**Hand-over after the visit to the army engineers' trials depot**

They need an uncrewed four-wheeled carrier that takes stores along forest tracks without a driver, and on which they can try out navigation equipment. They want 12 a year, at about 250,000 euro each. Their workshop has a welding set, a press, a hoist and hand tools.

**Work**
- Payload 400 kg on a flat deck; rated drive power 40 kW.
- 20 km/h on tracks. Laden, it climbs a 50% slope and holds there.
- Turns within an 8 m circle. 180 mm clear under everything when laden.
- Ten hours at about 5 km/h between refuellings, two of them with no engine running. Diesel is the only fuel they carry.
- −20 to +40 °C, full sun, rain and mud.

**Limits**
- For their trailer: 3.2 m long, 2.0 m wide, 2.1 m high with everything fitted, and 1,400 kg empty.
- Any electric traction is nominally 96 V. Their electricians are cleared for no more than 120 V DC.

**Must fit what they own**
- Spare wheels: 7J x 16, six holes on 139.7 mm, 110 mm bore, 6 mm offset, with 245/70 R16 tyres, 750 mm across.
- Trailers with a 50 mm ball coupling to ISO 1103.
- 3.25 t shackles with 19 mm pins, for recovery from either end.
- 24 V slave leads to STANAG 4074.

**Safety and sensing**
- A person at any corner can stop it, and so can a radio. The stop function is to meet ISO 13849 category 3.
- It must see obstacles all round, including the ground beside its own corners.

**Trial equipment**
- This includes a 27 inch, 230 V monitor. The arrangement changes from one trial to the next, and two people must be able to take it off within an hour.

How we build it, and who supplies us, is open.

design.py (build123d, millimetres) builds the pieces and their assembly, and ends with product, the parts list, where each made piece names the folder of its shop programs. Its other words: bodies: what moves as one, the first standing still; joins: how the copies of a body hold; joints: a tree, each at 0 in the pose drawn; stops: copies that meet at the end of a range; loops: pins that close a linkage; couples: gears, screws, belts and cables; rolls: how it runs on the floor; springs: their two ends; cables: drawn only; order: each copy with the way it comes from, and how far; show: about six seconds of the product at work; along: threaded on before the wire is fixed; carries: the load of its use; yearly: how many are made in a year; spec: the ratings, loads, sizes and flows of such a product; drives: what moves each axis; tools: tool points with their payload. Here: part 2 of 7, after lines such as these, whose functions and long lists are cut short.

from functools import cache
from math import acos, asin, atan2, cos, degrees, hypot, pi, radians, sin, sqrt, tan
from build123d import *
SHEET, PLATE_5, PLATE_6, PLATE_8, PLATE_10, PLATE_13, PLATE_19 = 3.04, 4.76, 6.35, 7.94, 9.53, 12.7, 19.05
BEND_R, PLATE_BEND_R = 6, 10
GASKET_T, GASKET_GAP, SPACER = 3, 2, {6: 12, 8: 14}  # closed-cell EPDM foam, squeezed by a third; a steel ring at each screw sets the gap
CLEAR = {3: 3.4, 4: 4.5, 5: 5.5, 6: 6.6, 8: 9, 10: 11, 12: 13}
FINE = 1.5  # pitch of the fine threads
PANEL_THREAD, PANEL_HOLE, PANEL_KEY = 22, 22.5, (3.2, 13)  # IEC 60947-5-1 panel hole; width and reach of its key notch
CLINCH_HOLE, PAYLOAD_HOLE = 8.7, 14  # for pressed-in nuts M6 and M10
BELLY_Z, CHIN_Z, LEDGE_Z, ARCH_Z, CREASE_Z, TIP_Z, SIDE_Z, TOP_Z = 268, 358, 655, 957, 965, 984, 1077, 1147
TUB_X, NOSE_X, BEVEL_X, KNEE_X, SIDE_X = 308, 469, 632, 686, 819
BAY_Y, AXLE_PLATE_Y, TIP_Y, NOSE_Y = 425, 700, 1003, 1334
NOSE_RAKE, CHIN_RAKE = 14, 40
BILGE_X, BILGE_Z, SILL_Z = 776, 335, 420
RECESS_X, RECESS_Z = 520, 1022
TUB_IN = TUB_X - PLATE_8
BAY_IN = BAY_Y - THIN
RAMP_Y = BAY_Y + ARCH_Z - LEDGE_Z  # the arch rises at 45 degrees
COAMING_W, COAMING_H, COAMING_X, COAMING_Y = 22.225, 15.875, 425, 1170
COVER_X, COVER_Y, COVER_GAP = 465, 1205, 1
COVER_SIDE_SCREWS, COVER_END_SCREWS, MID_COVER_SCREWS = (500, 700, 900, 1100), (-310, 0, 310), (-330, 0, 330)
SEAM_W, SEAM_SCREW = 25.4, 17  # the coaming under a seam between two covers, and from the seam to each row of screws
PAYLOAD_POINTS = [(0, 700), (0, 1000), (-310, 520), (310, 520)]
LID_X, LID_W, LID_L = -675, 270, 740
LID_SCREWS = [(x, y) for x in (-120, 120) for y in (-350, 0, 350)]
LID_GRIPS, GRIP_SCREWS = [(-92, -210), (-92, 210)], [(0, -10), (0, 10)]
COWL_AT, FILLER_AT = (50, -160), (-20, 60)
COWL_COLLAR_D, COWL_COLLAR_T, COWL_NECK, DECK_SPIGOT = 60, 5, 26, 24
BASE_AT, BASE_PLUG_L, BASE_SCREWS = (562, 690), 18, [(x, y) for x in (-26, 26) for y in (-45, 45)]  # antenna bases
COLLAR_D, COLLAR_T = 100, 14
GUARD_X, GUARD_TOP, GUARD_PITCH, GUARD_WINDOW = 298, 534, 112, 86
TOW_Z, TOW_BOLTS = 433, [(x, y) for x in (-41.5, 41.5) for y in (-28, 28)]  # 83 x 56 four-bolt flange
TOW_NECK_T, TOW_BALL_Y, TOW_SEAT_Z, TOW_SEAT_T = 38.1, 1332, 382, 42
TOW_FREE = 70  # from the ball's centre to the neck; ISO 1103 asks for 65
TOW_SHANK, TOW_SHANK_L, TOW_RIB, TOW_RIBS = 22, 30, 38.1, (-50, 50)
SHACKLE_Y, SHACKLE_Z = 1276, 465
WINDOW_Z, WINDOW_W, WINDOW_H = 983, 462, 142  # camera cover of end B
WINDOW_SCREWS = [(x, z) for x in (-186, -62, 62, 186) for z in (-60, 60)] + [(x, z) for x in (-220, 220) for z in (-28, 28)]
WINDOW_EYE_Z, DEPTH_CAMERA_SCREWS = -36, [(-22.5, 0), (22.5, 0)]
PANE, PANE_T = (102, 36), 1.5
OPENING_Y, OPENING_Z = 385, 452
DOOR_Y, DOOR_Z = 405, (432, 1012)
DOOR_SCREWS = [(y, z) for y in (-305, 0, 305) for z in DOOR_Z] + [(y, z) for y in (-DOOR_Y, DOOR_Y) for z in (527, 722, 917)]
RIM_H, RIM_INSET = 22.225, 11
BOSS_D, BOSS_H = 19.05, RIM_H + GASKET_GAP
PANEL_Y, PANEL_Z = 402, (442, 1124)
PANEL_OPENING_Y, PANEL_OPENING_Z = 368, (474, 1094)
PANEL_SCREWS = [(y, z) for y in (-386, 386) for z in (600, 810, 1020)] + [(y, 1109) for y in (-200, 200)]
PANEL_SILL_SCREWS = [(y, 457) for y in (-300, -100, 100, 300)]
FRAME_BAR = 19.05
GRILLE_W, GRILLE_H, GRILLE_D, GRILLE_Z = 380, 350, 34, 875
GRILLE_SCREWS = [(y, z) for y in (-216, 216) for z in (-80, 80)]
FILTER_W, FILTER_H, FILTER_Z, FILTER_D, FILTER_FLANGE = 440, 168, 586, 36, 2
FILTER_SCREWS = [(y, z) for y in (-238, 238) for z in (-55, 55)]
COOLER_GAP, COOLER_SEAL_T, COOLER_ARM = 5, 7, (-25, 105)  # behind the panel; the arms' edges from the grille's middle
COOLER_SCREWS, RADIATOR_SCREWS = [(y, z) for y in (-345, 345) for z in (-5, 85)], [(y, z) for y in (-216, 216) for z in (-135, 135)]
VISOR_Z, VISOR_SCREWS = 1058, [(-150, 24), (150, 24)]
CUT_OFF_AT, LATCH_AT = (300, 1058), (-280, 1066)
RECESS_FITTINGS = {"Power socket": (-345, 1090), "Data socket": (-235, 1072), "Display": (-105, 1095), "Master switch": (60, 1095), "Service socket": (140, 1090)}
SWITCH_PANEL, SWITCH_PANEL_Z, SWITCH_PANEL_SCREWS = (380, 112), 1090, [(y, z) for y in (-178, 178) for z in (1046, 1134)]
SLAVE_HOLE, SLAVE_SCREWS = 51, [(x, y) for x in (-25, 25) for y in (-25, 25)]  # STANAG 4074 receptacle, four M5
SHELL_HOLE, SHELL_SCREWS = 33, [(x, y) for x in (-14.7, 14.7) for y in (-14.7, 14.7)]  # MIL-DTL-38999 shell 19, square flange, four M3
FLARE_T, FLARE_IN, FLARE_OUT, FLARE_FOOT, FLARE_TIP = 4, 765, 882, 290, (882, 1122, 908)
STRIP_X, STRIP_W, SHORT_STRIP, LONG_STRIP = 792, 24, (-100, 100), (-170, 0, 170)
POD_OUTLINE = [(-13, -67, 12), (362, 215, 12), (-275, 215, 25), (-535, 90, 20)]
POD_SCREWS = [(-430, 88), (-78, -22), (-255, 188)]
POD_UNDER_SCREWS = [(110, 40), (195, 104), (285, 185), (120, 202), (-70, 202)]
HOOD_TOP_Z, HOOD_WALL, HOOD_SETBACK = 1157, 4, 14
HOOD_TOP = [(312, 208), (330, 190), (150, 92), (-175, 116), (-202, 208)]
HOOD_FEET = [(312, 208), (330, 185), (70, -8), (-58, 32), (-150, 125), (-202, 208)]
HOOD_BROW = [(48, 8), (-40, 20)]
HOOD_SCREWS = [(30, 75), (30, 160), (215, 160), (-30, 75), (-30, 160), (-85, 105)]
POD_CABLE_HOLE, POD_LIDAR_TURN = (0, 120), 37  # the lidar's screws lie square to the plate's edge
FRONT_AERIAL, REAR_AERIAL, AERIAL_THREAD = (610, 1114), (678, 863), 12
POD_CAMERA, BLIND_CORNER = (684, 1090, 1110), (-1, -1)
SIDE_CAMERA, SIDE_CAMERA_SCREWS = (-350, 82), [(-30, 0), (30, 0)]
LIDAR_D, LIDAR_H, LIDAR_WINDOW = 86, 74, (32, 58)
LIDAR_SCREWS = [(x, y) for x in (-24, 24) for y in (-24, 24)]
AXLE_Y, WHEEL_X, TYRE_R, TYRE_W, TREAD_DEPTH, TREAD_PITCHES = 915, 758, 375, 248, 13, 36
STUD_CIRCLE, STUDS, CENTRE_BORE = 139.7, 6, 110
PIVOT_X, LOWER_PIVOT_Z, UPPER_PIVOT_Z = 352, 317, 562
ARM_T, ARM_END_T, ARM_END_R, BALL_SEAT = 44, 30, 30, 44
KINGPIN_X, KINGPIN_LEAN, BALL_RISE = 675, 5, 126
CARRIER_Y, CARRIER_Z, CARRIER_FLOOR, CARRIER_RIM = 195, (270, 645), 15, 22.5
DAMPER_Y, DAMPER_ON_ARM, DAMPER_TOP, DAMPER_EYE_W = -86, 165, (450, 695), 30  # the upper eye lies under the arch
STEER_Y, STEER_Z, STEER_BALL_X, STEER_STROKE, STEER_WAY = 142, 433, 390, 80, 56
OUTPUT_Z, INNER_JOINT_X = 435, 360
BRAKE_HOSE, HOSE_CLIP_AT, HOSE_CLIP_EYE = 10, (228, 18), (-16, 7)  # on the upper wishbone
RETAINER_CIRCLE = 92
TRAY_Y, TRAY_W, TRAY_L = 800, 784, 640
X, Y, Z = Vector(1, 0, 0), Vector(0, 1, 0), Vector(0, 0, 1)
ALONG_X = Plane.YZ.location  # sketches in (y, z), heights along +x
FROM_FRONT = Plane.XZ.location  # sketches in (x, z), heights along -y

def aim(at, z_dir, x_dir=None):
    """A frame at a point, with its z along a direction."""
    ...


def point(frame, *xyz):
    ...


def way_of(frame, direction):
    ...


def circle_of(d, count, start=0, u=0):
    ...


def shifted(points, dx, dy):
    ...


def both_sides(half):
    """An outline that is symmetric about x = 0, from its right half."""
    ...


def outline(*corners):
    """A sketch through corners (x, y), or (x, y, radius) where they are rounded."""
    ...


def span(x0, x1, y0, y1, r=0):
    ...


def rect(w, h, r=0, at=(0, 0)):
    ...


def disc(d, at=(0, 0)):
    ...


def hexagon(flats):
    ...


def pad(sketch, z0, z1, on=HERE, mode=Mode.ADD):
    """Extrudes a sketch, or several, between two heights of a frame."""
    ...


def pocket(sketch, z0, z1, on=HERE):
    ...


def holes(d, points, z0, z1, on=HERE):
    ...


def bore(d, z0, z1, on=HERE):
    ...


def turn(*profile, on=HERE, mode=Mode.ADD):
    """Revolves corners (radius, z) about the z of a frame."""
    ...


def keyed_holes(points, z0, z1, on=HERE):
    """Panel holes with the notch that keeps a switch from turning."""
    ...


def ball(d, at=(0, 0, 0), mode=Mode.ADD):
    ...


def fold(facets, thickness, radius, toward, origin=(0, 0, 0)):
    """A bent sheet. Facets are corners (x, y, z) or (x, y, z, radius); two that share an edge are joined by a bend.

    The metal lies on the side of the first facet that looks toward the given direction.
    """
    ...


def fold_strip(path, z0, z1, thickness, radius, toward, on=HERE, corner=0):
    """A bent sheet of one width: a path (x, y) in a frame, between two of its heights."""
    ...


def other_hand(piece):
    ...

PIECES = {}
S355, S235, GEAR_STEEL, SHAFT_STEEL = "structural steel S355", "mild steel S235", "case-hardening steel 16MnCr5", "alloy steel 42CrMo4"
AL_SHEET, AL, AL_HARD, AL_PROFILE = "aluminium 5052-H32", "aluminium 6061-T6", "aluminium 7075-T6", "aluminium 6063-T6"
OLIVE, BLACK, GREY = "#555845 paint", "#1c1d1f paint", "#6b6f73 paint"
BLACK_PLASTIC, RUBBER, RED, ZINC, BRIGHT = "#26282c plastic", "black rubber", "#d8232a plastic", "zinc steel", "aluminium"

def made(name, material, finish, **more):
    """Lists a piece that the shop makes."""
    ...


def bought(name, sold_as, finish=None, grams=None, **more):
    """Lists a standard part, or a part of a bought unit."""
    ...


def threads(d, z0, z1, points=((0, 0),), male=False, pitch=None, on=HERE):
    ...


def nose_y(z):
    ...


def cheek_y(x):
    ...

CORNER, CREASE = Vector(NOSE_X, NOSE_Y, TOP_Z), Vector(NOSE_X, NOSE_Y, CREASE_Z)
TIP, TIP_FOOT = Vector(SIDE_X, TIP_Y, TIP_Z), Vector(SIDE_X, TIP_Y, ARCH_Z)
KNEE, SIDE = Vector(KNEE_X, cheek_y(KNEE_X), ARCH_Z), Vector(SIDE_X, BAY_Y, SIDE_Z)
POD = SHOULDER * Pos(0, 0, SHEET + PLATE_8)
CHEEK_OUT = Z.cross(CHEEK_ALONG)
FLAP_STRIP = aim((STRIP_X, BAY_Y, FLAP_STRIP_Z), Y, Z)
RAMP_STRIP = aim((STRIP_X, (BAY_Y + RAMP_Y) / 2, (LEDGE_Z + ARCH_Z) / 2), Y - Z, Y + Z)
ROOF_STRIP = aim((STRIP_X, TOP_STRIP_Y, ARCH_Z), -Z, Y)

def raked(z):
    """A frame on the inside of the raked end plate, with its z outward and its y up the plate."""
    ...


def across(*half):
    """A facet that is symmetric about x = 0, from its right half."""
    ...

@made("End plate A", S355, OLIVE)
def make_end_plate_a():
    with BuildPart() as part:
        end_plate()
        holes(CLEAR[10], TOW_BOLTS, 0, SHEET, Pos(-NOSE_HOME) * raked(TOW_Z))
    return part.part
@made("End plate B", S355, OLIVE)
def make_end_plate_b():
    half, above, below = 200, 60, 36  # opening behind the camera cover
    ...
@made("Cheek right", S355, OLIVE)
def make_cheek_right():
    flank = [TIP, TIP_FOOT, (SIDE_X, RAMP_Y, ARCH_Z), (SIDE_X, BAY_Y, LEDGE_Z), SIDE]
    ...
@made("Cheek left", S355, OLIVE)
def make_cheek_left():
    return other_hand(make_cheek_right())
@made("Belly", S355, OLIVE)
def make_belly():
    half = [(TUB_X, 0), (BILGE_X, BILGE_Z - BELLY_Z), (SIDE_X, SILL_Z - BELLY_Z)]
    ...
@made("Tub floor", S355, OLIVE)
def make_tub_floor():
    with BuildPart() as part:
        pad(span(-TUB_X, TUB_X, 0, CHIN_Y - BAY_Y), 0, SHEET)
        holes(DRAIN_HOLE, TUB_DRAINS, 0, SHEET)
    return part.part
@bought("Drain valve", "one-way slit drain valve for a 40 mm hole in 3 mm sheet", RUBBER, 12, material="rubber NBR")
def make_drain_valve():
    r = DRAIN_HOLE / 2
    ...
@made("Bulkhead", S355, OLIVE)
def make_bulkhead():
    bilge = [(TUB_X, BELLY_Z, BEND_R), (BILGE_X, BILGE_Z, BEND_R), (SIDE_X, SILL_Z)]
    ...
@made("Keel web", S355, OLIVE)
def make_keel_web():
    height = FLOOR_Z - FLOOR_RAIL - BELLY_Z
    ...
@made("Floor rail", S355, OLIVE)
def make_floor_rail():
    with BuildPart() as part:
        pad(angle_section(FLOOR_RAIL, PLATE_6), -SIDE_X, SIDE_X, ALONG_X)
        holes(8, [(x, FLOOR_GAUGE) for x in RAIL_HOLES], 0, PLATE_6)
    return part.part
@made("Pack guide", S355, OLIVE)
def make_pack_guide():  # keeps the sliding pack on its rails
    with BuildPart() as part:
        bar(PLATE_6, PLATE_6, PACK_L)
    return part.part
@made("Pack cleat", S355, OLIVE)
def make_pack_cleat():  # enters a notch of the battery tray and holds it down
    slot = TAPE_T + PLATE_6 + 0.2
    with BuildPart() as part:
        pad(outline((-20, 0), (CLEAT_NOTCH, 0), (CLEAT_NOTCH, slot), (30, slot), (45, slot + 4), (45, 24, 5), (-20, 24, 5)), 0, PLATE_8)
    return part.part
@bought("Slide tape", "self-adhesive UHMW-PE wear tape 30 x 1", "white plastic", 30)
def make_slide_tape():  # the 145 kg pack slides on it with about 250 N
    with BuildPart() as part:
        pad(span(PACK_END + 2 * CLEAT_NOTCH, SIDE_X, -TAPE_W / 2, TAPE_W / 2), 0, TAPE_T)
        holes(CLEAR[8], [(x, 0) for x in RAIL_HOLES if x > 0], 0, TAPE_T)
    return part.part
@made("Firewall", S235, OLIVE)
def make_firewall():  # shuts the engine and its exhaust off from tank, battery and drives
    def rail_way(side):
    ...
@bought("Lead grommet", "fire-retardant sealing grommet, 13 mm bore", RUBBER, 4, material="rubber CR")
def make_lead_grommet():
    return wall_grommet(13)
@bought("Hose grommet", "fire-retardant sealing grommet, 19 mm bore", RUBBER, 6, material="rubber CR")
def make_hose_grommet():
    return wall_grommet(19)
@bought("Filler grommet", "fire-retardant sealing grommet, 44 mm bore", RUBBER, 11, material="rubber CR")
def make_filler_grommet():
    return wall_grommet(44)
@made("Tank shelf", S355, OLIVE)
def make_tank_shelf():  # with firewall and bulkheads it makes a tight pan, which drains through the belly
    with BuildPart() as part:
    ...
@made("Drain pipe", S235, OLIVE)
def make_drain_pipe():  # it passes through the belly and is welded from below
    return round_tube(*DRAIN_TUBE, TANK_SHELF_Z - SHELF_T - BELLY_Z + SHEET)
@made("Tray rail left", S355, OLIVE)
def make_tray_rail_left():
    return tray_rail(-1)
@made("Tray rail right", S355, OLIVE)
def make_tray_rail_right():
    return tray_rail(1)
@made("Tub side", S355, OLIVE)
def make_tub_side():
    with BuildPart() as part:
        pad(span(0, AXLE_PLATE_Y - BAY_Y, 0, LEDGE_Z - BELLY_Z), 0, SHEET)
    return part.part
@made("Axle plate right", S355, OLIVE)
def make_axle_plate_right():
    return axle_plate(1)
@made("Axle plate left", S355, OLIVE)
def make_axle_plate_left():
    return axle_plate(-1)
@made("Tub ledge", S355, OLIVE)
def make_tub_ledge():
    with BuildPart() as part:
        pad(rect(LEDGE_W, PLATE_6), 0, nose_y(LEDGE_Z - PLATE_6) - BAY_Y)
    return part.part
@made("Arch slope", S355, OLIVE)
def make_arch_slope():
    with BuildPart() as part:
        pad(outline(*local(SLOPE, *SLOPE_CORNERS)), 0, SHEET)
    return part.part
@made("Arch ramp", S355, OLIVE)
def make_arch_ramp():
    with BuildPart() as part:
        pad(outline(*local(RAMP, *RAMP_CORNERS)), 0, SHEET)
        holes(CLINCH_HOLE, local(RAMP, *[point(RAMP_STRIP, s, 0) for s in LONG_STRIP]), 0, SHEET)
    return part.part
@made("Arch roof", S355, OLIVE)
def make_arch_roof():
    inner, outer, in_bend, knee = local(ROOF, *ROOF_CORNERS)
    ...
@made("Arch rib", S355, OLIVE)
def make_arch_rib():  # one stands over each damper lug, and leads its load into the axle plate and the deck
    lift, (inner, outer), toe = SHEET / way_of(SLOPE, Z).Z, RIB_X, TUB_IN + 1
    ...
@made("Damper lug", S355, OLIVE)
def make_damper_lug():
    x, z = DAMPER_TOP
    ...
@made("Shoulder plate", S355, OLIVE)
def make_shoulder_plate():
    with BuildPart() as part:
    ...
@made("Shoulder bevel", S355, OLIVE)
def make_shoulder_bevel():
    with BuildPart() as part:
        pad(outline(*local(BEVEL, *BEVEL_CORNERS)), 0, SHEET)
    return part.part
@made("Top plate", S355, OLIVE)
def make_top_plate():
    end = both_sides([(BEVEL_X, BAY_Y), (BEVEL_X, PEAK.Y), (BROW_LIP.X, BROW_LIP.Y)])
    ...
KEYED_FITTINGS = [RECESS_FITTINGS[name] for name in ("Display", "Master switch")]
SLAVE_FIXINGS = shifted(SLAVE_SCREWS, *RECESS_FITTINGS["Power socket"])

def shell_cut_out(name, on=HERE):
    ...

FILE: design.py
@made("Recess", S355, OLIVE)
def make_recess():
    wall = Pos(0, 0, -RECESS_Z) * ALONG_X
    with BuildPart() as part:
        fold_strip([(SIDE_X - RECESS_X, 0), (0, 0), (0, TOP_Z - RECESS_Z)], -BAY_IN, BAY_IN, SHEET, BEND_R, Z, FROM_FRONT)
        pocket(span(-135, 165, SWITCH_PANEL_Z - 26, SWITCH_PANEL_Z + 30, 8), 0, SHEET, wall)
        holes(5, SWITCH_PANEL_SCREWS, 0, SHEET, wall)
        holes(SLAVE_HOLE, [RECESS_FITTINGS["Power socket"]], 0, SHEET, wall)
        holes(CLEAR[5], SLAVE_FIXINGS, 0, SHEET, wall)
        shell_cut_out("Data socket", wall)
    return part.part


@made("Switch panel", S235, OLIVE)
def make_switch_panel():
    wall = Pos(0, -SWITCH_PANEL_Z)
    with BuildPart() as part:
        pad(rect(*SWITCH_PANEL, 5), 0, SHEET)
        holes(CLEAR[5], SWITCH_PANEL_SCREWS, 0, SHEET, wall)
        keyed_holes(KEYED_FITTINGS, 0, SHEET, wall)
        shell_cut_out("Service socket", wall)
    return part.part


@made("Door side", S355, OLIVE)
def make_door_side():
    with BuildPart() as part:
        pad(span(-BAY_Y, BAY_Y, SILL_Z, RECESS_Z), 0, SHEET)
        pocket(span(-OPENING_Y, OPENING_Y, OPENING_Z, sum(DOOR_Z) - OPENING_Z, 15), 0, SHEET)
    return part.part


@made("Generator side", S355, OLIVE)
def make_generator_side():
    with BuildPart() as part:
        pad(span(-BAY_Y, BAY_Y, SILL_Z, TOP_Z), 0, SHEET)
        pocket(span(-PANEL_OPENING_Y, PANEL_OPENING_Y, *PANEL_OPENING_Z, 15), 0, SHEET)
        holes(CLINCH_HOLE, PANEL_SCREWS + PANEL_SILL_SCREWS, 0, SHEET)
    return part.part


@made("Cooler bracket", S355, OLIVE)
def make_cooler_bracket():  # welded to a bulkhead, so that the radiator stays when the panel comes off
    screws = [(y, z) for y, z in COOLER_SCREWS if y > 0]
    with BuildPart() as part:
        pad(span(screws[0][0] - 15, BAY_IN, *COOLER_ARM), 0, PLATE_6)
        holes(6, screws, 0, PLATE_6)
    return part.part


def bar(w, h, length, wall=0, r=0):
    """A length of flat bar or of box tube, about its middle along z."""
    pad(rect(w, h, r), -length / 2, length / 2)
    if wall:
        pocket(rect(w - 2 * wall, h - 2 * wall, max(r - wall, 0)), -length / 2, length / 2)


DOOR_RIM_W, DOOR_RIM_H = 2 * (DOOR_Y - RIM_INSET), DOOR_Z[1] - DOOR_Z[0] - 2 * RIM_INSET
FRAME_WALL = 1.6


@made("Door rim rail", S355, OLIVE)
def make_door_rim_rail():
    with BuildPart() as part:
        bar(RIM_H, PLATE_6, DOOR_RIM_W)
    return part.part


@made("Door rim post", S355, OLIVE)
def make_door_rim_post():
    with BuildPart() as part:
        bar(RIM_H, PLATE_6, DOOR_RIM_H - 2 * PLATE_6)
    return part.part


@made("Door boss", S355, OLIVE)
def make_door_boss():
    with BuildPart() as part:
        pad(disc(BOSS_D), 0, BOSS_H)
        bore(8, 0, BOSS_H)
    return part.part


@made("Rail doubler", S355, OLIVE)
def make_rail_doubler():  # carries a kit rail's screw under the top plate
    with BuildPart() as part:
        pad(rect(36, 60, 5), 0, PLATE_8)
        bore(8, 0, PLATE_8)
    return part.part


@made("Panel frame rail", S355, OLIVE)
def make_panel_frame_rail():
    with BuildPart() as part:
        bar(FRAME_BAR, FRAME_BAR, 2 * (BAY_Y - FRAME_BAR), FRAME_WALL, 2 * FRAME_WALL)
        bore(3.5, 0, FRAME_BAR, FROM_FRONT)  # vent
    return part.part


@made("Panel frame post", S355, OLIVE)
def make_panel_frame_post():
    with BuildPart() as part:
        bar(FRAME_BAR, FRAME_BAR, TOP_Z - SILL_Z, FRAME_WALL, 2 * FRAME_WALL)
    return part.part


COAMING_SCREWS = [*MID_COVER_SCREWS, *COVER_SIDE_SCREWS, *[-y for y in COVER_SIDE_SCREWS]]


@made("Side coaming", S355, OLIVE)
def make_side_coaming():
    with BuildPart() as part:
        bar(COAMING_W, COAMING_H, 2 * COAMING_Y + COAMING_W)
        holes(8, [(0, y) for y in COAMING_SCREWS], -COAMING_H, COAMING_H, FROM_FRONT)
    return part.part


@made("Cross coaming", S355, OLIVE)
def make_cross_coaming():
    with BuildPart() as part:
        bar(COAMING_W, COAMING_H, 2 * COAMING_X - COAMING_W)
        holes(8, [(0, x) for x in COVER_END_SCREWS], -COAMING_H, COAMING_H, FROM_FRONT)
    return part.part


@made("Seam coaming", S355, OLIVE)
def make_seam_coaming():  # takes a row of screws from each of the two covers that meet on it
    with BuildPart() as part:
        pad(rect(2 * COAMING_X - COAMING_W, SEAM_W), 0, COAMING_H)
        pad([rect(24, 2 * SEAM_SCREW + 24, 11, (x, 0)) for x in COVER_END_SCREWS], 0, COAMING_H)
        holes(8, [(x, side * SEAM_SCREW) for x in COVER_END_SCREWS for side in (-1, 1)], 0, COAMING_H)
    return part.part


GUARD_KNEE = raked(CHIN_Z) * Pos(0, -SHEET * tan(radians(CHIN_RAKE - NOSE_RAKE) / 2), SHEET)


def nose_guard(hitch):
    rise, drop = (GUARD_TOP - CHIN_Z) / cos(radians(NOSE_RAKE)), (CHIN_Z - BELLY_Z) / cos(radians(CHIN_RAKE))
    chin = Rot(CHIN_RAKE - NOSE_RAKE, 0, 0)
    hem = [(*point(chin, x, y), r) for x, y, r in ((GUARD_X, -drop, 10), (190, -drop, 60), (120, 18 - drop, 60))]
    columns = [GUARD_PITCH * k for k in range(-2, 3)]
    with BuildPart() as part:
        fold([across((GUARD_X, rise, 0, 6), (GUARD_X, 0, 0)), across((GUARD_X, 0, 0), *hem)], PLATE_5, PLATE_BEND_R, Z)
        pocket([rect(GUARD_WINDOW, 130, 16, (x, 95)) for x in columns if x or not hitch], 0, PLATE_5)
        pocket([rect(GUARD_WINDOW, 56, 16, (x, -56)) for x in columns], 0, PLATE_5, chin)
        if hitch:
            pocket(span(-GUARD_WINDOW / 2, GUARD_WINDOW / 2, 116, 160, 14), 0, PLATE_5)
            holes(CLEAR[10], TOW_BOLTS, 0, 2 * PLATE_5, GUARD_KNEE.inverse() * raked(TOW_Z))
    return part.part


@made("Nose guard", S355, OLIVE)
def make_nose_guard():
    return nose_guard(False)


@made("Hitch guard", S355, OLIVE)
def make_hitch_guard():  # its middle window ends behind the tow plate, above the bolts
    return nose_guard(True)


@made("Tow doubler", S355, OLIVE)
def make_tow_doubler():  # lies under the hitch's nuts and leads their 10 kN each into the ribs, at 150 MPa
    with BuildPart() as part:
        pad(rect(170, TOW_RIBS[1] - TOW_RIBS[0] - PLATE_10), 0, PLATE_10)
        holes(CLEAR[10], TOW_BOLTS, 0, PLATE_10)
    return part.part


@made("Tow rib", S355, OLIVE)
def make_tow_rib():  # takes the drawbar pull from the end plate to the axle plates
    with BuildPart() as part:
        bar(PLATE_10, TOW_RIB, 2 * TUB_IN)
    return part.part


@made("Recovery lug", S355, OLIVE)
def make_recovery_lug():
    root = AXLE_Y + CARRIER_Y + 8 - SHACKLE_Y
    with BuildPart() as part:
        pad(outline((root, 46, 4), (root, -88, 4), (-30, -42, 30), (46, -14, 24), (-20, 46, 20)), 0, PLATE_19)
        pocket(outline((-126, 20, 6), (-126, -42, 6), (-72, -23, 6), (-72, 20, 6)), 0, PLATE_19)
        bore(20, 0, PLATE_19)
    return part.part


@made("Window frame", S355, OLIVE)
def make_window_frame():
    with BuildPart() as part:
        pad(rect(WINDOW_W, WINDOW_H, 20), 0, PLATE_6)
        pocket(rect(WINDOW_W - 44, WINDOW_H - 40, 8), 0, PLATE_6)
        holes(5, WINDOW_SCREWS, 0, PLATE_6)
    return part.part


WINDOW_FOOT, SILL_HALF = WINDOW_Z - WINDOW_H / 2, WINDOW_W / 2 - 20


def behind_window(z):
    """How far the raked plate lies behind the window frame."""
    return NOSE_Y + SHEET - nose_y(z) - SHEET / cos(radians(NOSE_RAKE))


@made("Window gusset", S355, OLIVE)
def make_window_gusset():  # closes the wedge at each side of the frame
    rise = 40
    with BuildPart() as part:
        pad(outline((0, 0), (0, rise), (-behind_window(WINDOW_FOOT + rise), rise), (-behind_window(WINDOW_FOOT), 0)), 0, SHEET)
    return part.part


@made("Window sill", S355, OLIVE)
def make_window_sill():  # closes the gap between the frame and the raked plate
    with BuildPart() as part:
        pad(span(-SILL_HALF, SILL_HALF, -behind_window(WINDOW_FOOT + SHEET), 0), 0, SHEET)
    return part.part


# ======== Covers and fittings ========

END_COVER_SCREWS = [(x, y) for x in (-COAMING_X, COAMING_X) for y in COVER_SIDE_SCREWS] + [(x, y) for x in COVER_END_SCREWS for y in (BAY_Y + SEAM_SCREW, COAMING_Y)]
MIDDLE_COVER_SCREWS = [(x, y) for x in (-COAMING_X, COAMING_X) for y in MID_COVER_SCREWS] + [(x, s * (BAY_Y - SEAM_SCREW)) for x in COVER_END_SCREWS for s in (-1, 1)]
DECK_SCREWS = MIDDLE_COVER_SCREWS + [(x, end * y) for end in (-1, 1) for x, y in END_COVER_SCREWS]
DECK_GROMMET, GROMMET_HOLE = (-245, 340), 50
KIT_LEADS = list(zip((8, 5, 5, 6, 8, 8), circle_of(26, 6)))  # mast lidar, mast camera, router, monitor, two end lidars


@made("End deck cover", AL, OLIVE)
def make_end_deck_cover():
    edge = both_sides([(COVER_X, BAY_Y + COVER_GAP, 3), (COVER_X, COVER_Y, 70)])
    with BuildPart() as part:
        pad(outline(*shifted(edge, 0, -TRAY_Y)), 0, PLATE_6)
        holes(CLEAR[8], shifted(END_COVER_SCREWS, 0, -TRAY_Y), 0, PLATE_6)
        holes(PAYLOAD_HOLE, shifted(PAYLOAD_POINTS, 0, -TRAY_Y), 0, PLATE_6)
    return part.part


@made("Middle deck cover", AL, OLIVE)
def make_middle_deck_cover():
    with BuildPart() as part:
        pad(rect(2 * COVER_X, 2 * (BAY_Y - COVER_GAP), 3), 0, PLATE_6)
        holes(CLEAR[8], MIDDLE_COVER_SCREWS, 0, PLATE_6)
        holes(GROMMET_HOLE, [DECK_GROMMET], 0, PLATE_6)
    return part.part


def gasket(outer, openings, screws, spacer):
    """A foam band, with an ear round the spacer of each screw."""
    with BuildPart() as part:
        pad(outer, 0, GASKET_T)
        pocket(openings, 0, GASKET_T)
        pad([disc(spacer + 7, p) for p in screws], 0, GASKET_T)
        holes(spacer, screws, 0, GASKET_T)
    return part.part


@made("Deck gasket", "foam", RUBBER)
def make_deck_gasket():
    inside, outside = 12, 4
    bays = [span(inside - COAMING_X, COAMING_X - inside, a + inside, b - inside, 4) for a, b in ((-COAMING_Y, -BAY_Y), (-BAY_Y, BAY_Y), (BAY_Y, COAMING_Y))]
    return gasket(rect(2 * (COAMING_X + outside), 2 * (COAMING_Y + outside), 4), bays, DECK_SCREWS, SPACER[8])


def grommet(inside):
    r = GROMMET_HOLE / 2
    turn((inside, -2), (r + 1, -2), (r + 1, 0), (r, 0), (r, PLATE_6), (r + 5, PLATE_6), (r + 5, PLATE_6 + 3, 2), (inside, PLATE_6 + 3, inside and 2))


@bought("Grommet", "EPDM cable grommet for a 50 mm hole in 6 mm plate", RUBBER, 15, material="rubber EPDM")
def make_grommet():
    with BuildPart() as part:
        grommet(GROMMET_HOLE / 2 - 3)
    return part.part


@bought("Deck grommet", "EPDM multi-cable grommet for a 50 mm hole in 6 mm plate, six leads", RUBBER, 25, material="rubber EPDM")
def make_deck_grommet():  # seals and grips each lead of the kit
    with BuildPart() as part:
        grommet(0)
        pocket([disc(d, p) for d, p in KIT_LEADS], -2, PLATE_6 + 3)
    return part.part


DOOR_MIDDLE = sum(DOOR_Z) / 2


@made("Door", AL_SHEET, OLIVE)
def make_door():
    screws = shifted(DOOR_SCREWS, 0, -DOOR_MIDDLE)
    with BuildPart() as part:
        pad(rect(2 * DOOR_Y, DOOR_Z[1] - DOOR_Z[0], 8), 0, SHEET)
        pad([disc(26, p) for p in screws], 0, SHEET)
        holes(CLEAR[8], screws, 0, SHEET)
    return part.part


@made("Door gasket", "foam", RUBBER)
def make_door_gasket():
    with BuildPart() as part:
        pad(rect(DOOR_RIM_W, DOOR_RIM_H), 0, GASKET_T)
        pocket(rect(DOOR_RIM_W - 18, DOOR_RIM_H - 18), 0, GASKET_T)
    return part.part


PANEL_NUTS = shifted(GRILLE_SCREWS, 0, GRILLE_Z) + shifted(FILTER_SCREWS, 0, FILTER_Z)
CORE_WINDOW = (GRILLE_W - 30, GRILLE_H - 50)

@made("Generator panel", AL_SHEET, OLIVE)
def make_generator_panel():
    with BuildPart() as part:
        pad(span(-PANEL_Y, PANEL_Y, *PANEL_Z, 8), 0, SHEET)
        pocket([rect(*CORE_WINDOW, 10, (0, GRILLE_Z)), rect(FILTER_W + 1, FILTER_H + 1, 2, (0, FILTER_Z))], 0, SHEET)
        holes(CLEAR[6], PANEL_SCREWS + PANEL_SILL_SCREWS + shifted(VISOR_SCREWS, 0, VISOR_Z), 0, SHEET)
        holes(CLINCH_HOLE, PANEL_NUTS, 0, SHEET)
        keyed_holes([(-y, z) for y, z in (CUT_OFF_AT, LATCH_AT)], 0, SHEET)
    return part.part


@made("Cooler plate", AL_SHEET, BRIGHT)
def make_cooler_plate():  # carries the radiator behind the panel
    (low, high), side, tip, top = COOLER_ARM, GRILLE_W / 2 + 42, COOLER_SCREWS[-1][0] + 14, GRILLE_H / 2 - 5
    with BuildPart() as part:
        pad(outline(*both_sides([(side, -top, 8), (side, low, 20), (tip, low, 8), (tip, high, 8), (side, high, 20), (side, top, 8)])), 0, SHEET)
        pocket(rect(*CORE_WINDOW, 10), 0, SHEET)
        holes(CLEAR[6], COOLER_SCREWS + RADIATOR_SCREWS, 0, SHEET)
    return part.part


@made("Cooler seal", "foam", RUBBER)
def make_cooler_seal():  # keeps the warm air from turning back behind the panel
    with BuildPart() as part:
        pad(rect(CORE_WINDOW[0] + 24, CORE_WINDOW[1] + 24, 22), 0, COOLER_SEAL_T)
        pocket(rect(*CORE_WINDOW, 10), 0, COOLER_SEAL_T)
    return part.part


@made("Panel gasket", "foam", RUBBER)
def make_panel_gasket():
    def round_opening(out):
        return span(-PANEL_OPENING_Y - 3 - out, PANEL_OPENING_Y + 3 + out, PANEL_OPENING_Z[0] - out, PANEL_OPENING_Z[1] + out, 4)
    return gasket(round_opening(11), round_opening(1), PANEL_SCREWS + PANEL_SILL_SCREWS, SPACER[6])


@made("Grille", AL_SHEET, BLACK)
def make_grille():
    x, y, z, relief, foot = GRILLE_W / 2, GRILLE_H / 2, GRILLE_D, BEND_R + 2, 38
    rows, pitch = range(-7, 8), 20
    face = across((x - relief, y, z), (x - relief, y - relief, z), (x, y - relief, z), (x, relief - y, z), (x - relief, relief - y, z), (x - relief, -y, z))
    sides = [[(s * a, e * (y - relief), b) for a, b, e in ((*p, 1), (*q, 1), (*q, -1), (*p, -1))] for s in (-1, 1) for p, q in (((x, z), (x, 0)), ((x, 0), (x + foot, 0)))]
    lips = [across((x - relief, s * y, z), (x - relief, s * y, 1)) for s in (-1, 1)]
    with BuildPart() as part:
        fold([face, *sides, *lips], SHEET, BEND_R, Z)
        pocket([rect(76, 13, 3, (84 * (column - 1.5), pitch * row)) for column in range(4) for row in rows], z, z + SHEET)
        pocket([rect(8, 8, 2, (14 * row, (z + SHEET) / 2)) for row in range(-10, 11)], -x - SHEET, x + SHEET, ALONG_X)
        holes(CLEAR[6], GRILLE_SCREWS, 0, SHEET)
    return part.part


@made("Grille visor", AL_SHEET, OLIVE)
def make_grille_visor():
    with BuildPart() as part:
        fold_strip([(40, 0), (0, 0), (0, GRILLE_D + 6)], -GRILLE_W / 2, GRILLE_W / 2, SHEET, BEND_R, Z, ALONG_X, 4)
        holes(CLEAR[6], VISOR_SCREWS, 0, SHEET)
    return part.part


@made("Filter sill", AL_SHEET, OLIVE)
def make_filter_sill():
    with BuildPart() as part:
        fold_strip([(-13, 0), (36, 0), (36, 22)], -320, 320, SHEET, BEND_R, Z, ALONG_X, 4)
        holes(CLEAR[6], [(y, 0) for y, _ in PANEL_SILL_SCREWS], 0, SHEET)
    return part.part


AIR_FILTER = "washable pleated wire-mesh air filter 440 x 168 in a flanged frame, 40 Pa at 0.4 m3/s"  # the engine has its own air cleaner
FILTER_WALL, FILTER_SET_BACK = 3, 14


@bought("Air filter", AIR_FILTER, "#d9d4c0 plastic", 350)
def make_air_filter():
    pleats, width, half = 20, FILTER_W - 2 * FILTER_WALL, FILTER_H / 2 - FILTER_WALL
    zigzag = [(width * (k / (2 * pleats) - 0.5), -FILTER_SET_BACK if k % 2 else 4 - FILTER_D) for k in range(2 * pleats + 1)]
    with BuildPart() as part:
        pad(outline(*zigzag, *reversed(shifted(zigzag, 0, -3))), -half, half, FROM_FRONT)
    return part.part


@bought("Air filter frame", AIR_FILTER, OLIVE, 250)
def make_air_filter_frame():  # goes in from outside
    with BuildPart() as part:
        pad(rect(FILTER_W + 60, FILTER_H + 14, 6), 0, FILTER_FLANGE)
        pad(rect(FILTER_W, FILTER_H, 2), -FILTER_D, 0)
        pocket(rect(FILTER_W - 2 * FILTER_WALL, FILTER_H - 2 * FILTER_WALL), 1 - FILTER_D, -FILTER_SET_BACK)
        pocket(rect(FILTER_W - 3 * FILTER_WALL, FILTER_H - 3 * FILTER_WALL), -FILTER_D, FILTER_FLANGE)
        holes(CLEAR[6], FILTER_SCREWS, 0, FILTER_FLANGE)
    return part.part


GRIP_FIXINGS = [p for at in LID_GRIPS for p in shifted(GRIP_SCREWS, *at)]


@made("Generator lid", AL_SHEET, OLIVE)
def make_generator_lid():
    with BuildPart() as part:
        pad(rect(LID_W, LID_L, 15), 0, PLATE_5)
        holes(CLEAR[6], LID_SCREWS + GRIP_FIXINGS, 0, PLATE_5)
        holes(48.5, [FILLER_AT], 0, PLATE_5)
        holes(COWL_COLLAR_D + 0.5, [COWL_AT], 0, PLATE_5)
    return part.part


@bought("Lid grip", "die-cast finger grip 90 mm, two M6", OLIVE, 95, threads=threads(6, 0, 12, GRIP_SCREWS))
def make_lid_grip():
    with BuildPart() as part:
        pad(outline((15, 0), (15, 26, 3), (-15, 26, 10), (-76, 19), (-76, 15), (-15, 21, 4), (-15, 0)), -18, 18, FROM_FRONT)
        holes(6, GRIP_SCREWS, 0, 12)
    return part.part


@made("Lid gasket", "foam", RUBBER)
def make_lid_gasket():
    return gasket(rect(LID_W - 38, LID_L - 48, 4), rect(LID_W - 58, LID_L - 68, 4), LID_SCREWS, SPACER[6])


@bought("Exhaust cowl", "double-walled stainless exhaust outlet for 38 mm pipe, M48", BLACK, 400, threads=threads(48, 0, -COWL_NECK, male=True, pitch=FINE))
def make_exhaust_cowl():
    end = -COWL_NECK - DECK_SPIGOT
    with BuildPart() as part:
        pad(outline((-55, 0), (58, 0), (58, 6), (-10, 36, 50), (-55, 24, 8)), -45, 45, FROM_FRONT)
        turn((21, 0), (24, 0), (24, -COWL_NECK), (21, -COWL_NECK))  # air lies between this neck and the pipe
        pad(disc(38), end, 0)
        bore(32, end, 18)
        pocket(outline((16, 5), (16, 18), (-16, 18), (-56, 21), (-56, 11), (-16, 5)), -36, 36, FROM_FRONT)  # the gas leaves upward, off the lid
    return part.part


@bought("Cowl collar", "mica insulating collar for an M48 exhaust outlet, 700 C", BLACK, 95)
def make_cowl_collar():  # passes under 0.7 W/K from the cowl to the lid
    with BuildPart() as part:
        pad(span(-45, 45, -45, 45, 20), 0, COWL_COLLAR_T)
        pad(disc(COWL_COLLAR_D), -4, 0)
        bore(48.5, -4, COWL_COLLAR_T)
    return part.part


@bought("Cowl washer", "mica insulating washer 48.5 x 72 x 5, 700 C", GREY, 25)
def make_cowl_washer():
    return round_tube(72, (72 - 48.5) / 2, COWL_COLLAR_T)


@bought("Fuel filler", "diesel deck filler with sealed cap for 38 mm hose, M48", BLACK, 300, threads=threads(48, 0, -16, male=True, pitch=FINE))
def make_fuel_filler():
    with BuildPart() as part:
        turn((0, 18), (40, 18, 5), (40, 5), (48, 5, 2), (48, 0), (24, 0), (24, -16), (19, -16), (19, -40), (16, -40), (16, 0), (0, 0))
        pad(rect(64, 12, 5), 18, 26)
    return part.part


@bought("Deck fitting nut", "lock nut M48 x 1.5", ZINC, 50, threads=threads(48, 0, 8, pitch=FINE))
def make_deck_fitting_nut():
    return plain_nut(48, 58, 8)


DEPTH_CAMERA = (90, 25, 25)
CAMERA_SET_BACK = DEPTH_CAMERA[2] + PANE_T + 0.5


@made("Camera cover", AL_SHEET, OLIVE)
def make_camera_cover():
    with BuildPart() as part:
        pad(rect(WINDOW_W, WINDOW_H, 20), 0, SHEET)
        pocket(rect(DEPTH_CAMERA[0] + 1, DEPTH_CAMERA[1] + 1, 13, (0, WINDOW_EYE_Z)), 0, SHEET)
        holes(CLEAR[5], WINDOW_SCREWS, 0, SHEET)
    return part.part


@made("Camera pane", "acrylic", "clear")
def make_camera_pane():  # bonded all round behind the cover's slot
    with BuildPart() as part:
        pad(rect(*PANE, 12), 0, PANE_T)
    return part.part


@made("Window gasket", "foam", RUBBER)
def make_window_gasket():
    (x, y), (a, b) = (WINDOW_W / 2 - 22, WINDOW_H / 2 - 21), (PANE[0] / 2 + 1, WINDOW_EYE_Z - PANE[1] / 2 - 1)
    opening = outline(*both_sides([(a - 6, b), (a, -y), (x, -y, 8), (x, y, 8)]))
    return gasket(rect(WINDOW_W, WINDOW_H, 20), opening, WINDOW_SCREWS, SPACER[6])


@made("Camera cradle", "PA12", BLACK_PLASTIC)
def make_camera_cradle():  # bonded behind the cover
    depth, leg = CAMERA_SET_BACK, PANE[0] / 2 + 2
    with BuildPart() as part:
        pad(outline(*both_sides([(leg, -depth), (leg, 0), (85, 0), (85, -4), (leg + 4, -4), (leg + 4, -depth - 4)])), -12, 12, FROM_FRONT)
        holes(CLEAR[3], DEPTH_CAMERA_SCREWS, -depth, -depth - 4)
        bore(10, -depth, -depth - 4)
    return part.part


@bought("Depth camera", "stereo depth camera 90 x 25 x 25, USB 5 V", BRIGHT, 65, threads=threads(3, 0, 6, DEPTH_CAMERA_SCREWS))
def make_depth_camera():
    length, height, depth = DEPTH_CAMERA
    with BuildPart() as part:
        pad(rect(length, height, height / 2), 0, depth)
        pocket(rect(length - 6, height - 6, height / 2 - 3), depth - 2, depth)
        holes(3, DEPTH_CAMERA_SCREWS, 0, 6)
    return part.part


@bought("Depth camera glass", PIECES["Depth camera"]["bought"], BLACK_PLASTIC, 7)
def make_depth_camera_glass():
    length, height, depth = DEPTH_CAMERA
    with BuildPart() as part:
        pad(rect(length - 6, height - 6, height / 2 - 3), depth - 2, depth)
        holes(9, [(x, 0) for x in (-31, -16, 12, 31)], depth - 0.8, depth)
    return part.part


@made("Flare right", "PP", BLACK_PLASTIC)
def make_flare_right():
    def edge(y, z, r=0):
        return [(FLARE_IN, y, z, r), (FLARE_OUT, y, z, r)]
    foot, knee, top = edge(BAY_Y, FLARE_FOOT, 20), edge(BAY_Y, LEDGE_Z), edge(RAMP_Y, ARCH_Z)
    crease = [(x, cheek_y(x), ARCH_Z) for x in (FLARE_OUT, KNEE_X + 14)]
    tail = [(KNEE_X + 4, KNEE.Y - 24, ARCH_Z), (KNEE_X + 4, TIP_Y + 30, ARCH_Z), (FLARE_IN, TIP_Y - 50, ARCH_Z)]
    with BuildPart() as part:
        fold([knee + top[::-1], foot + knee[::-1], top + crease + tail, [*crease, (*FLARE_TIP, 30)]], FLARE_T, PLATE_BEND_R, -Z, TIP_FOOT)
        for strip, screws in ((FLAP_STRIP, SHORT_STRIP), (RAMP_STRIP, LONG_STRIP), (ROOF_STRIP, SHORT_STRIP)):
            holes(CLEAR[6] + 1, [(s, 0) for s in screws], 0, FLARE_T, Pos(-TIP_FOOT) * strip)
    return part.part


@made("Flare left", "PP", BLACK_PLASTIC)
def make_flare_left():
    return other_hand(make_flare_right())


def flare_strip(screws):
    with BuildPart() as part:
        pad(rect(2 * screws[-1] + STRIP_W, STRIP_W, 6), 0, SHEET)
        holes(CLEAR[6], [(s, 0) for s in screws], 0, SHEET)
    return part.part


@made("Short flare strip", AL_SHEET, OLIVE)
def make_short_flare_strip():
    return flare_strip(SHORT_STRIP)


@made("Long flare strip", AL_SHEET, OLIVE)
def make_long_flare_strip():
    return flare_strip(LONG_STRIP)


@made("Lashing tab", S235, BLACK)
def make_lashing_tab():
    flap = Pos(0, -20, 0) * Rot(-55, 0, 0)
    with BuildPart() as part:
        fold([across((17, 17, 0, 15), (17, -20, 0)), across((17, -20, 0), (*point(flap, 17, -38), 5))], SHEET, SHEET, Z)
        bore(CLEAR[8], 0, SHEET)
        pocket(rect(22, 16, 3, (0, -23)), 0, SHEET, flap)
    return part.part


@made("Stop collar", "acetal (POM)", BLACK_PLASTIC)
def make_stop_collar():
    r = COLLAR_D / 2
    with BuildPart() as part:
        turn((PANEL_HOLE / 2, 0), (r, 0), (r, COLLAR_T + 2), (r - 4, COLLAR_T + 6), (r - 12, COLLAR_T + 6), (r - 16, COLLAR_T), (PANEL_HOLE / 2, COLLAR_T))
    return part.part


def panel_thread(length):
    return threads(PANEL_THREAD, 0, -length, male=True, pitch=FINE)


def panel_stem(length, keyed=False):
    """The threaded neck of a panel fitting, and its terminals."""
    pad(disc(PANEL_THREAD), -length, 0)
    pad(disc(18), -length - 14, -length)
    if keyed:
        pad(span(0.2 - PANEL_KEY[0] / 2, PANEL_KEY[0] / 2 - 0.2, 0, PANEL_KEY[1] - 0.3), -2.5, 0)


STOP_SWITCH = "emergency stop switch 22 mm, latching, 2 NC 24 V 3 A, with guard"


@bought("Stop switch", STOP_SWITCH, BLACK_PLASTIC, 70, threads=panel_thread(28))
def make_stop_switch():
    with BuildPart() as part:
        turn((0, 0), (31, 0), (29, 24), (25, 24), (24, 6), (0, 6))
        pocket(rect(70, 30), 9, 24)
        panel_stem(28)
    return part.part


@bought("Stop button", STOP_SWITCH, RED, 10)
def make_stop_button():
    with BuildPart() as part:
        turn((0, 6), (11, 6), (11, 15), (18, 15), (18, 27, 5), (0, 29))
    return part.part


@bought("Panel nut", "lock nut M22 x 1.5", ZINC, 12, threads=threads(PANEL_THREAD, 0, 6, pitch=FINE))
def make_panel_nut():
    return plain_nut(PANEL_THREAD, 27, 6)


@bought("Power socket", "NATO slave receptacle 24 V to STANAG 4074, with plug", OLIVE, 900, threads=threads(5, 0, 12, SLAVE_SCREWS))
def make_power_socket():
    with BuildPart() as part:
        pad(rect(110, 92, 8), 0, 70)
        turn((0, 70), (30, 70), (30, 92), (35, 92), (35, 125, 4), (0, 125), on=Pos(18, 0))
        turn((0, 70), (17, 70), (17, 150, 3), (10, 150), (10, 165), (0, 165), on=Pos(-36, 5))
        pad(disc(SLAVE_HOLE - 1), -28, 0)
        holes(5, SLAVE_SCREWS, 0, 12)
    return part.part


def round_socket():
    with BuildPart() as part:
        pad(rect(38, 38, 4), 0, 3)
        turn((0, 3), (14, 3), (14, 14), (17, 14), (17, 32, 2), (0, 32))
        pad(disc(SHELL_HOLE - 2), -28, 0)
        holes(CLEAR[3], SHELL_SCREWS, 0, 3)
    return part.part


@bought("Data socket", "MIL-DTL-38999 Ethernet receptacle, shell 19, with cap", BLACK, 80)
def make_data_socket():
    return round_socket()


@bought("Service socket", "MIL-DTL-38999 CAN receptacle, shell 19, with cap", ZINC, 80)
def make_service_socket():
    return round_socket()


@bought("Display", "battery and fuel gauge display 24 V 1 W, CAN, for a 22 mm panel hole", BLACK_PLASTIC, 70, threads=panel_thread(14))
def make_display():
    with BuildPart() as part:
        pad(rect(58, 34, 3), 0, 6)
        pocket(rect(48, 24, 1), 5, 6)
        panel_stem(14, keyed=True)
    return part.part


def lever_knob(reach):
    with BuildPart() as part:
        turn((0, 0), (19, 0), (19, 8, 2), (11, 10), (11, reach - 14), (0, reach - 14))
        pad(rect(14, 48, 6), reach - 14, reach)
        panel_stem(14, keyed=True)
    return part.part


@bought("Master switch", "two-pole battery master switch 24 V 100 A with red key", RED, 150, threads=panel_thread(14))
def make_master_switch():
    return lever_knob(44)


@bought("Engine stop switch", "engine stop switch 24 V 10 A with red lever", RED, 90, threads=panel_thread(14))
def make_engine_stop_switch():
    return lever_knob(30)


@bought("Engine start switch", "engine start switch 24 V 10 A with metal lever", ZINC, 110, threads=panel_thread(14))
def make_engine_start_switch():
    return lever_knob(28)


@made("Tow plate", S355, BLACK)
def make_tow_plate():
    with BuildPart() as part:
        pad(rect(116, 92, 12), 0, PLATE_13)
        holes(CLEAR[10], TOW_BOLTS, 0, PLATE_13)
    return part.part


TOW_FACE = raked(TOW_Z) * Pos(0, 0, SHEET + PLATE_5 + PLATE_13)


@made("Tow neck", S355, BLACK)
def make_tow_neck():
    top, foot = ((p.Y - TOW_BALL_Y, p.Z - TOW_SEAT_Z) for p in (point(TOW_FACE, 0, 38), point(TOW_FACE, 0, -38)))
    swan = [top, foot, (foot[0] + 8, -14, 20), (-67, -TOW_SEAT_T, 30), (20, -TOW_SEAT_T, 25), (20, 0), (16 - TOW_FREE, 0, 12), (-TOW_FREE, 22, 20), (top[0] + 26, top[1] - 8, 12)]
    with BuildPart() as part:
        pad(outline(*swan), 0, TOW_NECK_T)
        holes(TOW_SHANK, [(0, TOW_NECK_T / 2)], 0, TOW_SEAT_T, FROM_FRONT)
    return part.part


@bought("Tow ball", "tow ball 50 mm to ISO 1103, M22 shank", "blackened steel", 800, threads=threads(TOW_SHANK, 0, -TOW_SHANK_L, male=True, pitch=FINE))
def make_tow_ball():
    with BuildPart() as part:
        ball(50, (0, 0, 56))
        pocket(disc(50), 79, 82)
        turn((0, -TOW_SHANK_L), (TOW_SHANK / 2, -TOW_SHANK_L), (TOW_SHANK / 2, 0), (14, 0), (14, 40), (0, 40))
        pad(hexagon(36), 0, 12)
    return part.part


SHACKLE = "bow shackle 3.25 t with 19 mm screw pin"
SHACKLE_GAP, SHACKLE_BAR = 27, 16


@bought("Shackle bow", SHACKLE, "blackened steel", 450, threads=threads(19, -SHACKLE_GAP / 2, -SHACKLE_GAP / 2 - SHACKLE_BAR, pitch=2.5, on=ALONG_X))
def make_shackle_bow():
    r, drop, leg = 30, 52, (SHACKLE_GAP + SHACKLE_BAR) / 2
    mouth = degrees(asin(leg / r))
    with BuildPart() as part:
        bow = Pos(0, 0, -drop) * Rot(0, mouth, 0)
        revolve(bow * ALONG_X * disc(SHACKLE_BAR - 1, (0, r)), Axis((0, 0, -drop), Y), 360 - 2 * mouth)
        for side in (-1, 1):
            eye = outline((-8, -36, 3), (8, -36, 3), (24, 19, 18), (-24, 19, 18))
            pad(eye, side * SHACKLE_GAP / 2, side * (SHACKLE_GAP / 2 + SHACKLE_BAR), ALONG_X)
        bore(19, -40, 0, ALONG_X)
        bore(19.5, 0, 40, ALONG_X)
    return part.part


@bought("Shackle pin", "shackle screw pin 19 mm", "blackened steel", 170, threads=threads(19, -SHACKLE_GAP - SHACKLE_BAR, -SHACKLE_GAP - 2 * SHACKLE_BAR, male=True, pitch=2.5))
def make_shackle_pin():
    with BuildPart() as part:
        pad(disc(19), -SHACKLE_GAP - 2 * SHACKLE_BAR, 0)
        pad(disc(27), 0, 5)
        pad(outline((-11, 5), (11, 5), (11, 27, 10), (-11, 27, 10)), -4, 4, FROM_FRONT)
        holes(8, [(0, 16)], -4, 4, FROM_FRONT)
    return part.part


@bought("Antenna base", "whip antenna base with cap and lashing loop, four-bolt foot", GREY, 420)
def make_antenna_base():
    with BuildPart() as part:
        pad(rect(72, 112, 10), 0, 6)
        turn((0, 6), (13, 6), (13, 32), (28, 32), (28, 44, 3), (13, 46), (11, 62, 4), (4, 68), (0, 68))
        pad(span(-18, 18, 50, 100, 8), 6, 14)
        pocket(span(-11, 11, 64, 93, 4), 6, 14)
        holes(CLEAR[6], BASE_SCREWS, 0, 6)
        pad(disc(16), -BASE_PLUG_L, 0)  # type N socket
    return part.part


# ======== Shoulder pods ========

IN_POD = POD.inverse()
POD_LIDAR_SCREWS = [tuple(point(Rot(0, 0, POD_LIDAR_TURN), *p))[:2] for p in LIDAR_SCREWS]

POD_UP = way_of(IN_POD, Z)
CAMERA_SEAT = IN_POD * aim(POD_CAMERA, Y, X)
FRONT_AERIAL_SEAT, REAR_AERIAL_SEAT = (IN_POD * Pos(*p, HOOD_TOP_Z) for p in (FRONT_AERIAL, REAR_AERIAL))


def pod_plate(side_camera):
    with BuildPart() as part:
        pad(outline(*POD_OUTLINE), 0, PLATE_8)
        holes(CLEAR[8], POD_SCREWS, 0, PLATE_8)
        holes(6, POD_UNDER_SCREWS, 0, PLATE_8)
        holes(CLEAR[4], POD_LIDAR_SCREWS + HOOD_SCREWS, 0, PLATE_8)
        holes(24, [POD_CABLE_HOLE, (0, 0)], 0, PLATE_8)
        if side_camera:
            holes(5, shifted(SIDE_CAMERA_SCREWS, *SIDE_CAMERA), 0, PLATE_8)
            holes(CLEAR[10], [SIDE_CAMERA], 0, PLATE_8)
    return part.part


@made("Pod plate A", AL, BLACK)
def make_pod_plate_a():
    return pod_plate(True)


@made("Pod plate B", AL, BLACK)
def make_pod_plate_b():
    return pod_plate(False)


@cache
def hood_form(wall=0):
    """The faceted outside of a hood, or the room inside its wall."""
    top = [(u, v, (HOOD_TOP_Z - POD.position.Z - v * POD_UP.Y) / POD_UP.Z) for u, v in HOOD_TOP]
    corners = top + [(u, v, 0) for u, v in HOOD_FEET] + [(u, v, LIDAR_H + HOOD_WALL) for u, v in HOOD_BROW]
    with BuildPart() as form:
        ConvexPolyhedron(corners, align=Align.NONE)
        split(bisect_by=Plane(IN_POD * aim(CORNER - CHEEK_OUT * HOOD_SETBACK, CHEEK_OUT)), keep=Keep.BOTTOM)
        if wall:
            for facet in [Plane(f) for f in form.faces() if f.normal_at().Z > -0.99]:
                split(bisect_by=facet.offset(-wall), keep=Keep.BOTTOM)
    return form.part


ON_END = Rot(0, 0, 30) * Rot(0, 90, 0)  # as a hood stands in the printer, from corner to corner


def hood(side, seat=None, camera=False):
    # A hood is parted beside the lidar to fit the printer
    screws = [p for p in HOOD_SCREWS if p[0] * side > 0]
    with BuildPart() as part:
        add(hood_form())
        add(hood_form(HOOD_WALL), mode=Mode.SUBTRACT)
        pad([disc(11, p) for p in screws] + [disc(LIDAR_D + 4 + 2 * HOOD_WALL)], 0, 100)
        if camera:
            pad(disc(54), -HOOD_WALL, 70, CAMERA_SEAT)
        add(hood_form(), mode=Mode.INTERSECT)
        pad(span(side * 0.2, side * 400, -100, 300), 0, 120, mode=Mode.INTERSECT)
        bore(LIDAR_D + 4, 0, 100 if side > 0 else LIDAR_H + 0.5)
        if side < 0:
            turn((0, LIDAR_H + 0.5), (LIDAR_D / 2 + 1, LIDAR_H + 0.5), (LIDAR_D / 2 + 1, LIDAR_H + 7, 2), (0, LIDAR_H + 7))
            pad(outline((-1, 20), (-1, 52), (-26, 45), (-38, 24)), LIDAR_H + 0.5, LIDAR_H + 5)
        if camera:
            bore(47, 0, 80, CAMERA_SEAT)
            bore(CLEAR[AERIAL_THREAD], -HOOD_WALL, 0, CAMERA_SEAT)
        if seat:
            bore(CLEAR[AERIAL_THREAD], -HOOD_WALL - 1, 1, seat)
        holes(3.3, screws, 0, 14)
    with BuildPart() as standing:
        add(ON_END * part.solid())
    return standing.part


@made("Front hood right", "PA12", BLACK_PLASTIC)
def make_front_hood_right():
    return hood(1, FRONT_AERIAL_SEAT, camera=True)


@made("Front hood left", "PA12", BLACK_PLASTIC)
def make_front_hood_left():
    return make_front_hood_right().mirror(Plane.XY)


@made("Front hood blind", "PA12", BLACK_PLASTIC)
def make_front_hood_blind():
    return hood(1, FRONT_AERIAL_SEAT)


@made("Rear hood A right", "PA12", BLACK_PLASTIC)
def make_rear_hood_a_right():
    return hood(-1, REAR_AERIAL_SEAT)


@made("Rear hood A left", "PA12", BLACK_PLASTIC)
def make_rear_hood_a_left():
    return make_rear_hood_a_right().mirror(Plane.XY)


@made("Rear hood B right", "PA12", BLACK_PLASTIC)
def make_rear_hood_b_right():
    return hood(-1)


@made("Rear hood B left", "PA12", BLACK_PLASTIC)
def make_rear_hood_b_left():
    return make_rear_hood_b_right().mirror(Plane.XY)


LIDAR = "spinning lidar 86 x 74, 64 beams, 24 V 18 W, Ethernet"


@bought("Lidar", LIDAR, BRIGHT, 420, threads=threads(4, 0, 10, LIDAR_SCREWS))
def make_lidar():
    r, (low, high) = LIDAR_D / 2, LIDAR_WINDOW
    flutes = [Rot(0, 0, 15 * k) * rect(8, 4, at=(r, 0)) for k in range(24)]
    with BuildPart() as part:
        turn((0, 0), (r, 0), (r, low), (r - 8, low), (r - 8, high), (r - 1, high), (r - 1, LIDAR_H), (0, LIDAR_H))
        pocket(flutes, 8, low - 5)
        pocket(flutes, high + 5, LIDAR_H)
        holes(4, LIDAR_SCREWS, 0, 10)
    return part.part


@bought("Lidar window", LIDAR, "#0c0d10 plastic", 30)
def make_lidar_window():
    with BuildPart() as part:
        pad(disc(LIDAR_D - 5), *LIDAR_WINDOW)
        bore(LIDAR_D - 16, *LIDAR_WINDOW)
    return part.part


AERIAL_STUD = threads(AERIAL_THREAD, 0, -12, male=True, pitch=1)


@bought("Puck antenna", "LTE and Wi-Fi puck antenna 96 mm, M12 stud", "#3c4046 plastic", 180, threads=AERIAL_STUD)
def make_puck_antenna():
    with BuildPart() as part:
        turn((0, -12), (6, -12), (6, 0), (48, 0), (48, 24, 10), (0, 30))
    return part.part


@bought("Satellite antenna", "GNSS survey antenna 162 mm, M12 stud", "#d4d6da plastic", 420, threads=AERIAL_STUD)
def make_satellite_antenna():
    with BuildPart() as part:
        turn((0, -12), (6, -12), (6, 0), (60, 0), (68, 26), (81, 30), (81, 38, 3), (42, 55, 90), (0, 55))
    return part.part


@bought("Pod camera", "wide-angle camera 40 mm, IP69K, 12 V 2 W, M12 stud", "#0c0d10 plastic", 90, threads=AERIAL_STUD)
def make_pod_camera():
    with BuildPart() as part:
        turn((0, -12), (6, -12), (6, 0), (20, 0), (20, 20, 6), (12, 20), (11, 17), (8, 17), (6, 23, 4), (0, 24))
    return part.part


@bought("Stud nut", "lock nut M12 x 1", ZINC, 5, threads=threads(AERIAL_THREAD, 0, 5, pitch=1))
def make_stud_nut():
    return plain_nut(AERIAL_THREAD, 17, 5)


@bought("Side camera", "side camera with hood and foot, IP69K, 12 V 2 W", "#0c0d10 plastic", 140)
def make_side_camera():
    with BuildPart() as part:
        pad(rect(76, 30, 6), 0, 4)
        pad(outline((-30, 0), (44, 0), (30, 22, 6), (-36, 40, 6)), -21, 21, ALONG_X)
        pad(disc(22, (0, 19)), 28, 40, FROM_FRONT)
        holes(CLEAR[5], SIDE_CAMERA_SCREWS, 0, 4)
    return part.part


# ======== Suspension ========

def link_frame(start, end):
    """A frame at the start of a link, with its x toward the end and its y along the vehicle."""
    along = (end - start).normalized()
    return aim(start, along.cross(Y), along)


WHEEL_END = Pos(KINGPIN_X, 0, TYRE_R) * ALONG_X
LOWER_PIVOT, UPPER_PIVOT = Vector(PIVOT_X, 0, LOWER_PIVOT_Z), Vector(PIVOT_X, 0, UPPER_PIVOT_Z)
LOWER_BALL, UPPER_BALL = point(WHEEL_END, 0, -BALL_RISE, KINGPIN_LEAN), point(WHEEL_END, 0, BALL_RISE, -KINGPIN_LEAN)
LOWER_ARM, UPPER_ARM = link_frame(LOWER_PIVOT, LOWER_BALL), link_frame(UPPER_PIVOT, UPPER_BALL)
LOWER_L, UPPER_L = (LOWER_BALL - LOWER_PIVOT).length, (UPPER_BALL - UPPER_PIVOT).length
TIE_INNER, TIE_OUTER = Vector(STEER_BALL_X, STEER_Y, STEER_Z), point(WHEEL_END, STEER_Y, 0, 0)
TIE_ROD, TIE_L = link_frame(TIE_INNER, TIE_OUTER), (TIE_OUTER - TIE_INNER).length
INNER_JOINT, OUTER_JOINT = Vector(INNER_JOINT_X, 0, OUTPUT_Z), WHEEL_END.position
HALF_SHAFT, SHAFT_L = link_frame(INNER_JOINT, OUTER_JOINT), (OUTER_JOINT - INNER_JOINT).length
DAMPER_FOOT, DAMPER_HEAD = point(LOWER_ARM, DAMPER_ON_ARM, DAMPER_Y, 0), Vector(DAMPER_TOP[0], DAMPER_Y, DAMPER_TOP[1])
DAMPER_L = (DAMPER_HEAD - DAMPER_FOOT).length
DAMPER = aim(DAMPER_FOOT, DAMPER_HEAD - DAMPER_FOOT, Y.cross(DAMPER_HEAD - DAMPER_FOOT))
DAMPER_SLOT = DAMPER_EYE_W + 0.4
ARM_SLOT_L, ARM_SLOT_W, ARM_SLOT_R = 70, DAMPER_EYE_W + 0.1, 14  # the bolt draws the outer cheek onto the damper's eye
DAMPER_CHEEK, DAMPER_BACK = DAMPER_Y - 30, DAMPER_Y + 50  # the face of the lower arm on which the damper's bolt bears, and the one behind its thread
HOSE_CLIP = UPPER_ARM * Pos(*HOSE_CLIP_AT, ARM_T / 2)
STUD_POINTS = circle_of(STUD_CIRCLE, STUDS)
RETAINER_SCREWS = circle_of(RETAINER_CIRCLE, 4, 45)


def damper_stretch(lift):
    """How much longer the damper is when the lower wishbone has risen by an angle."""
    return (DAMPER_HEAD - point(LOWER_ARM * Rot(0, -lift, 0), DAMPER_ON_ARM, DAMPER_Y, 0)).length - DAMPER_L
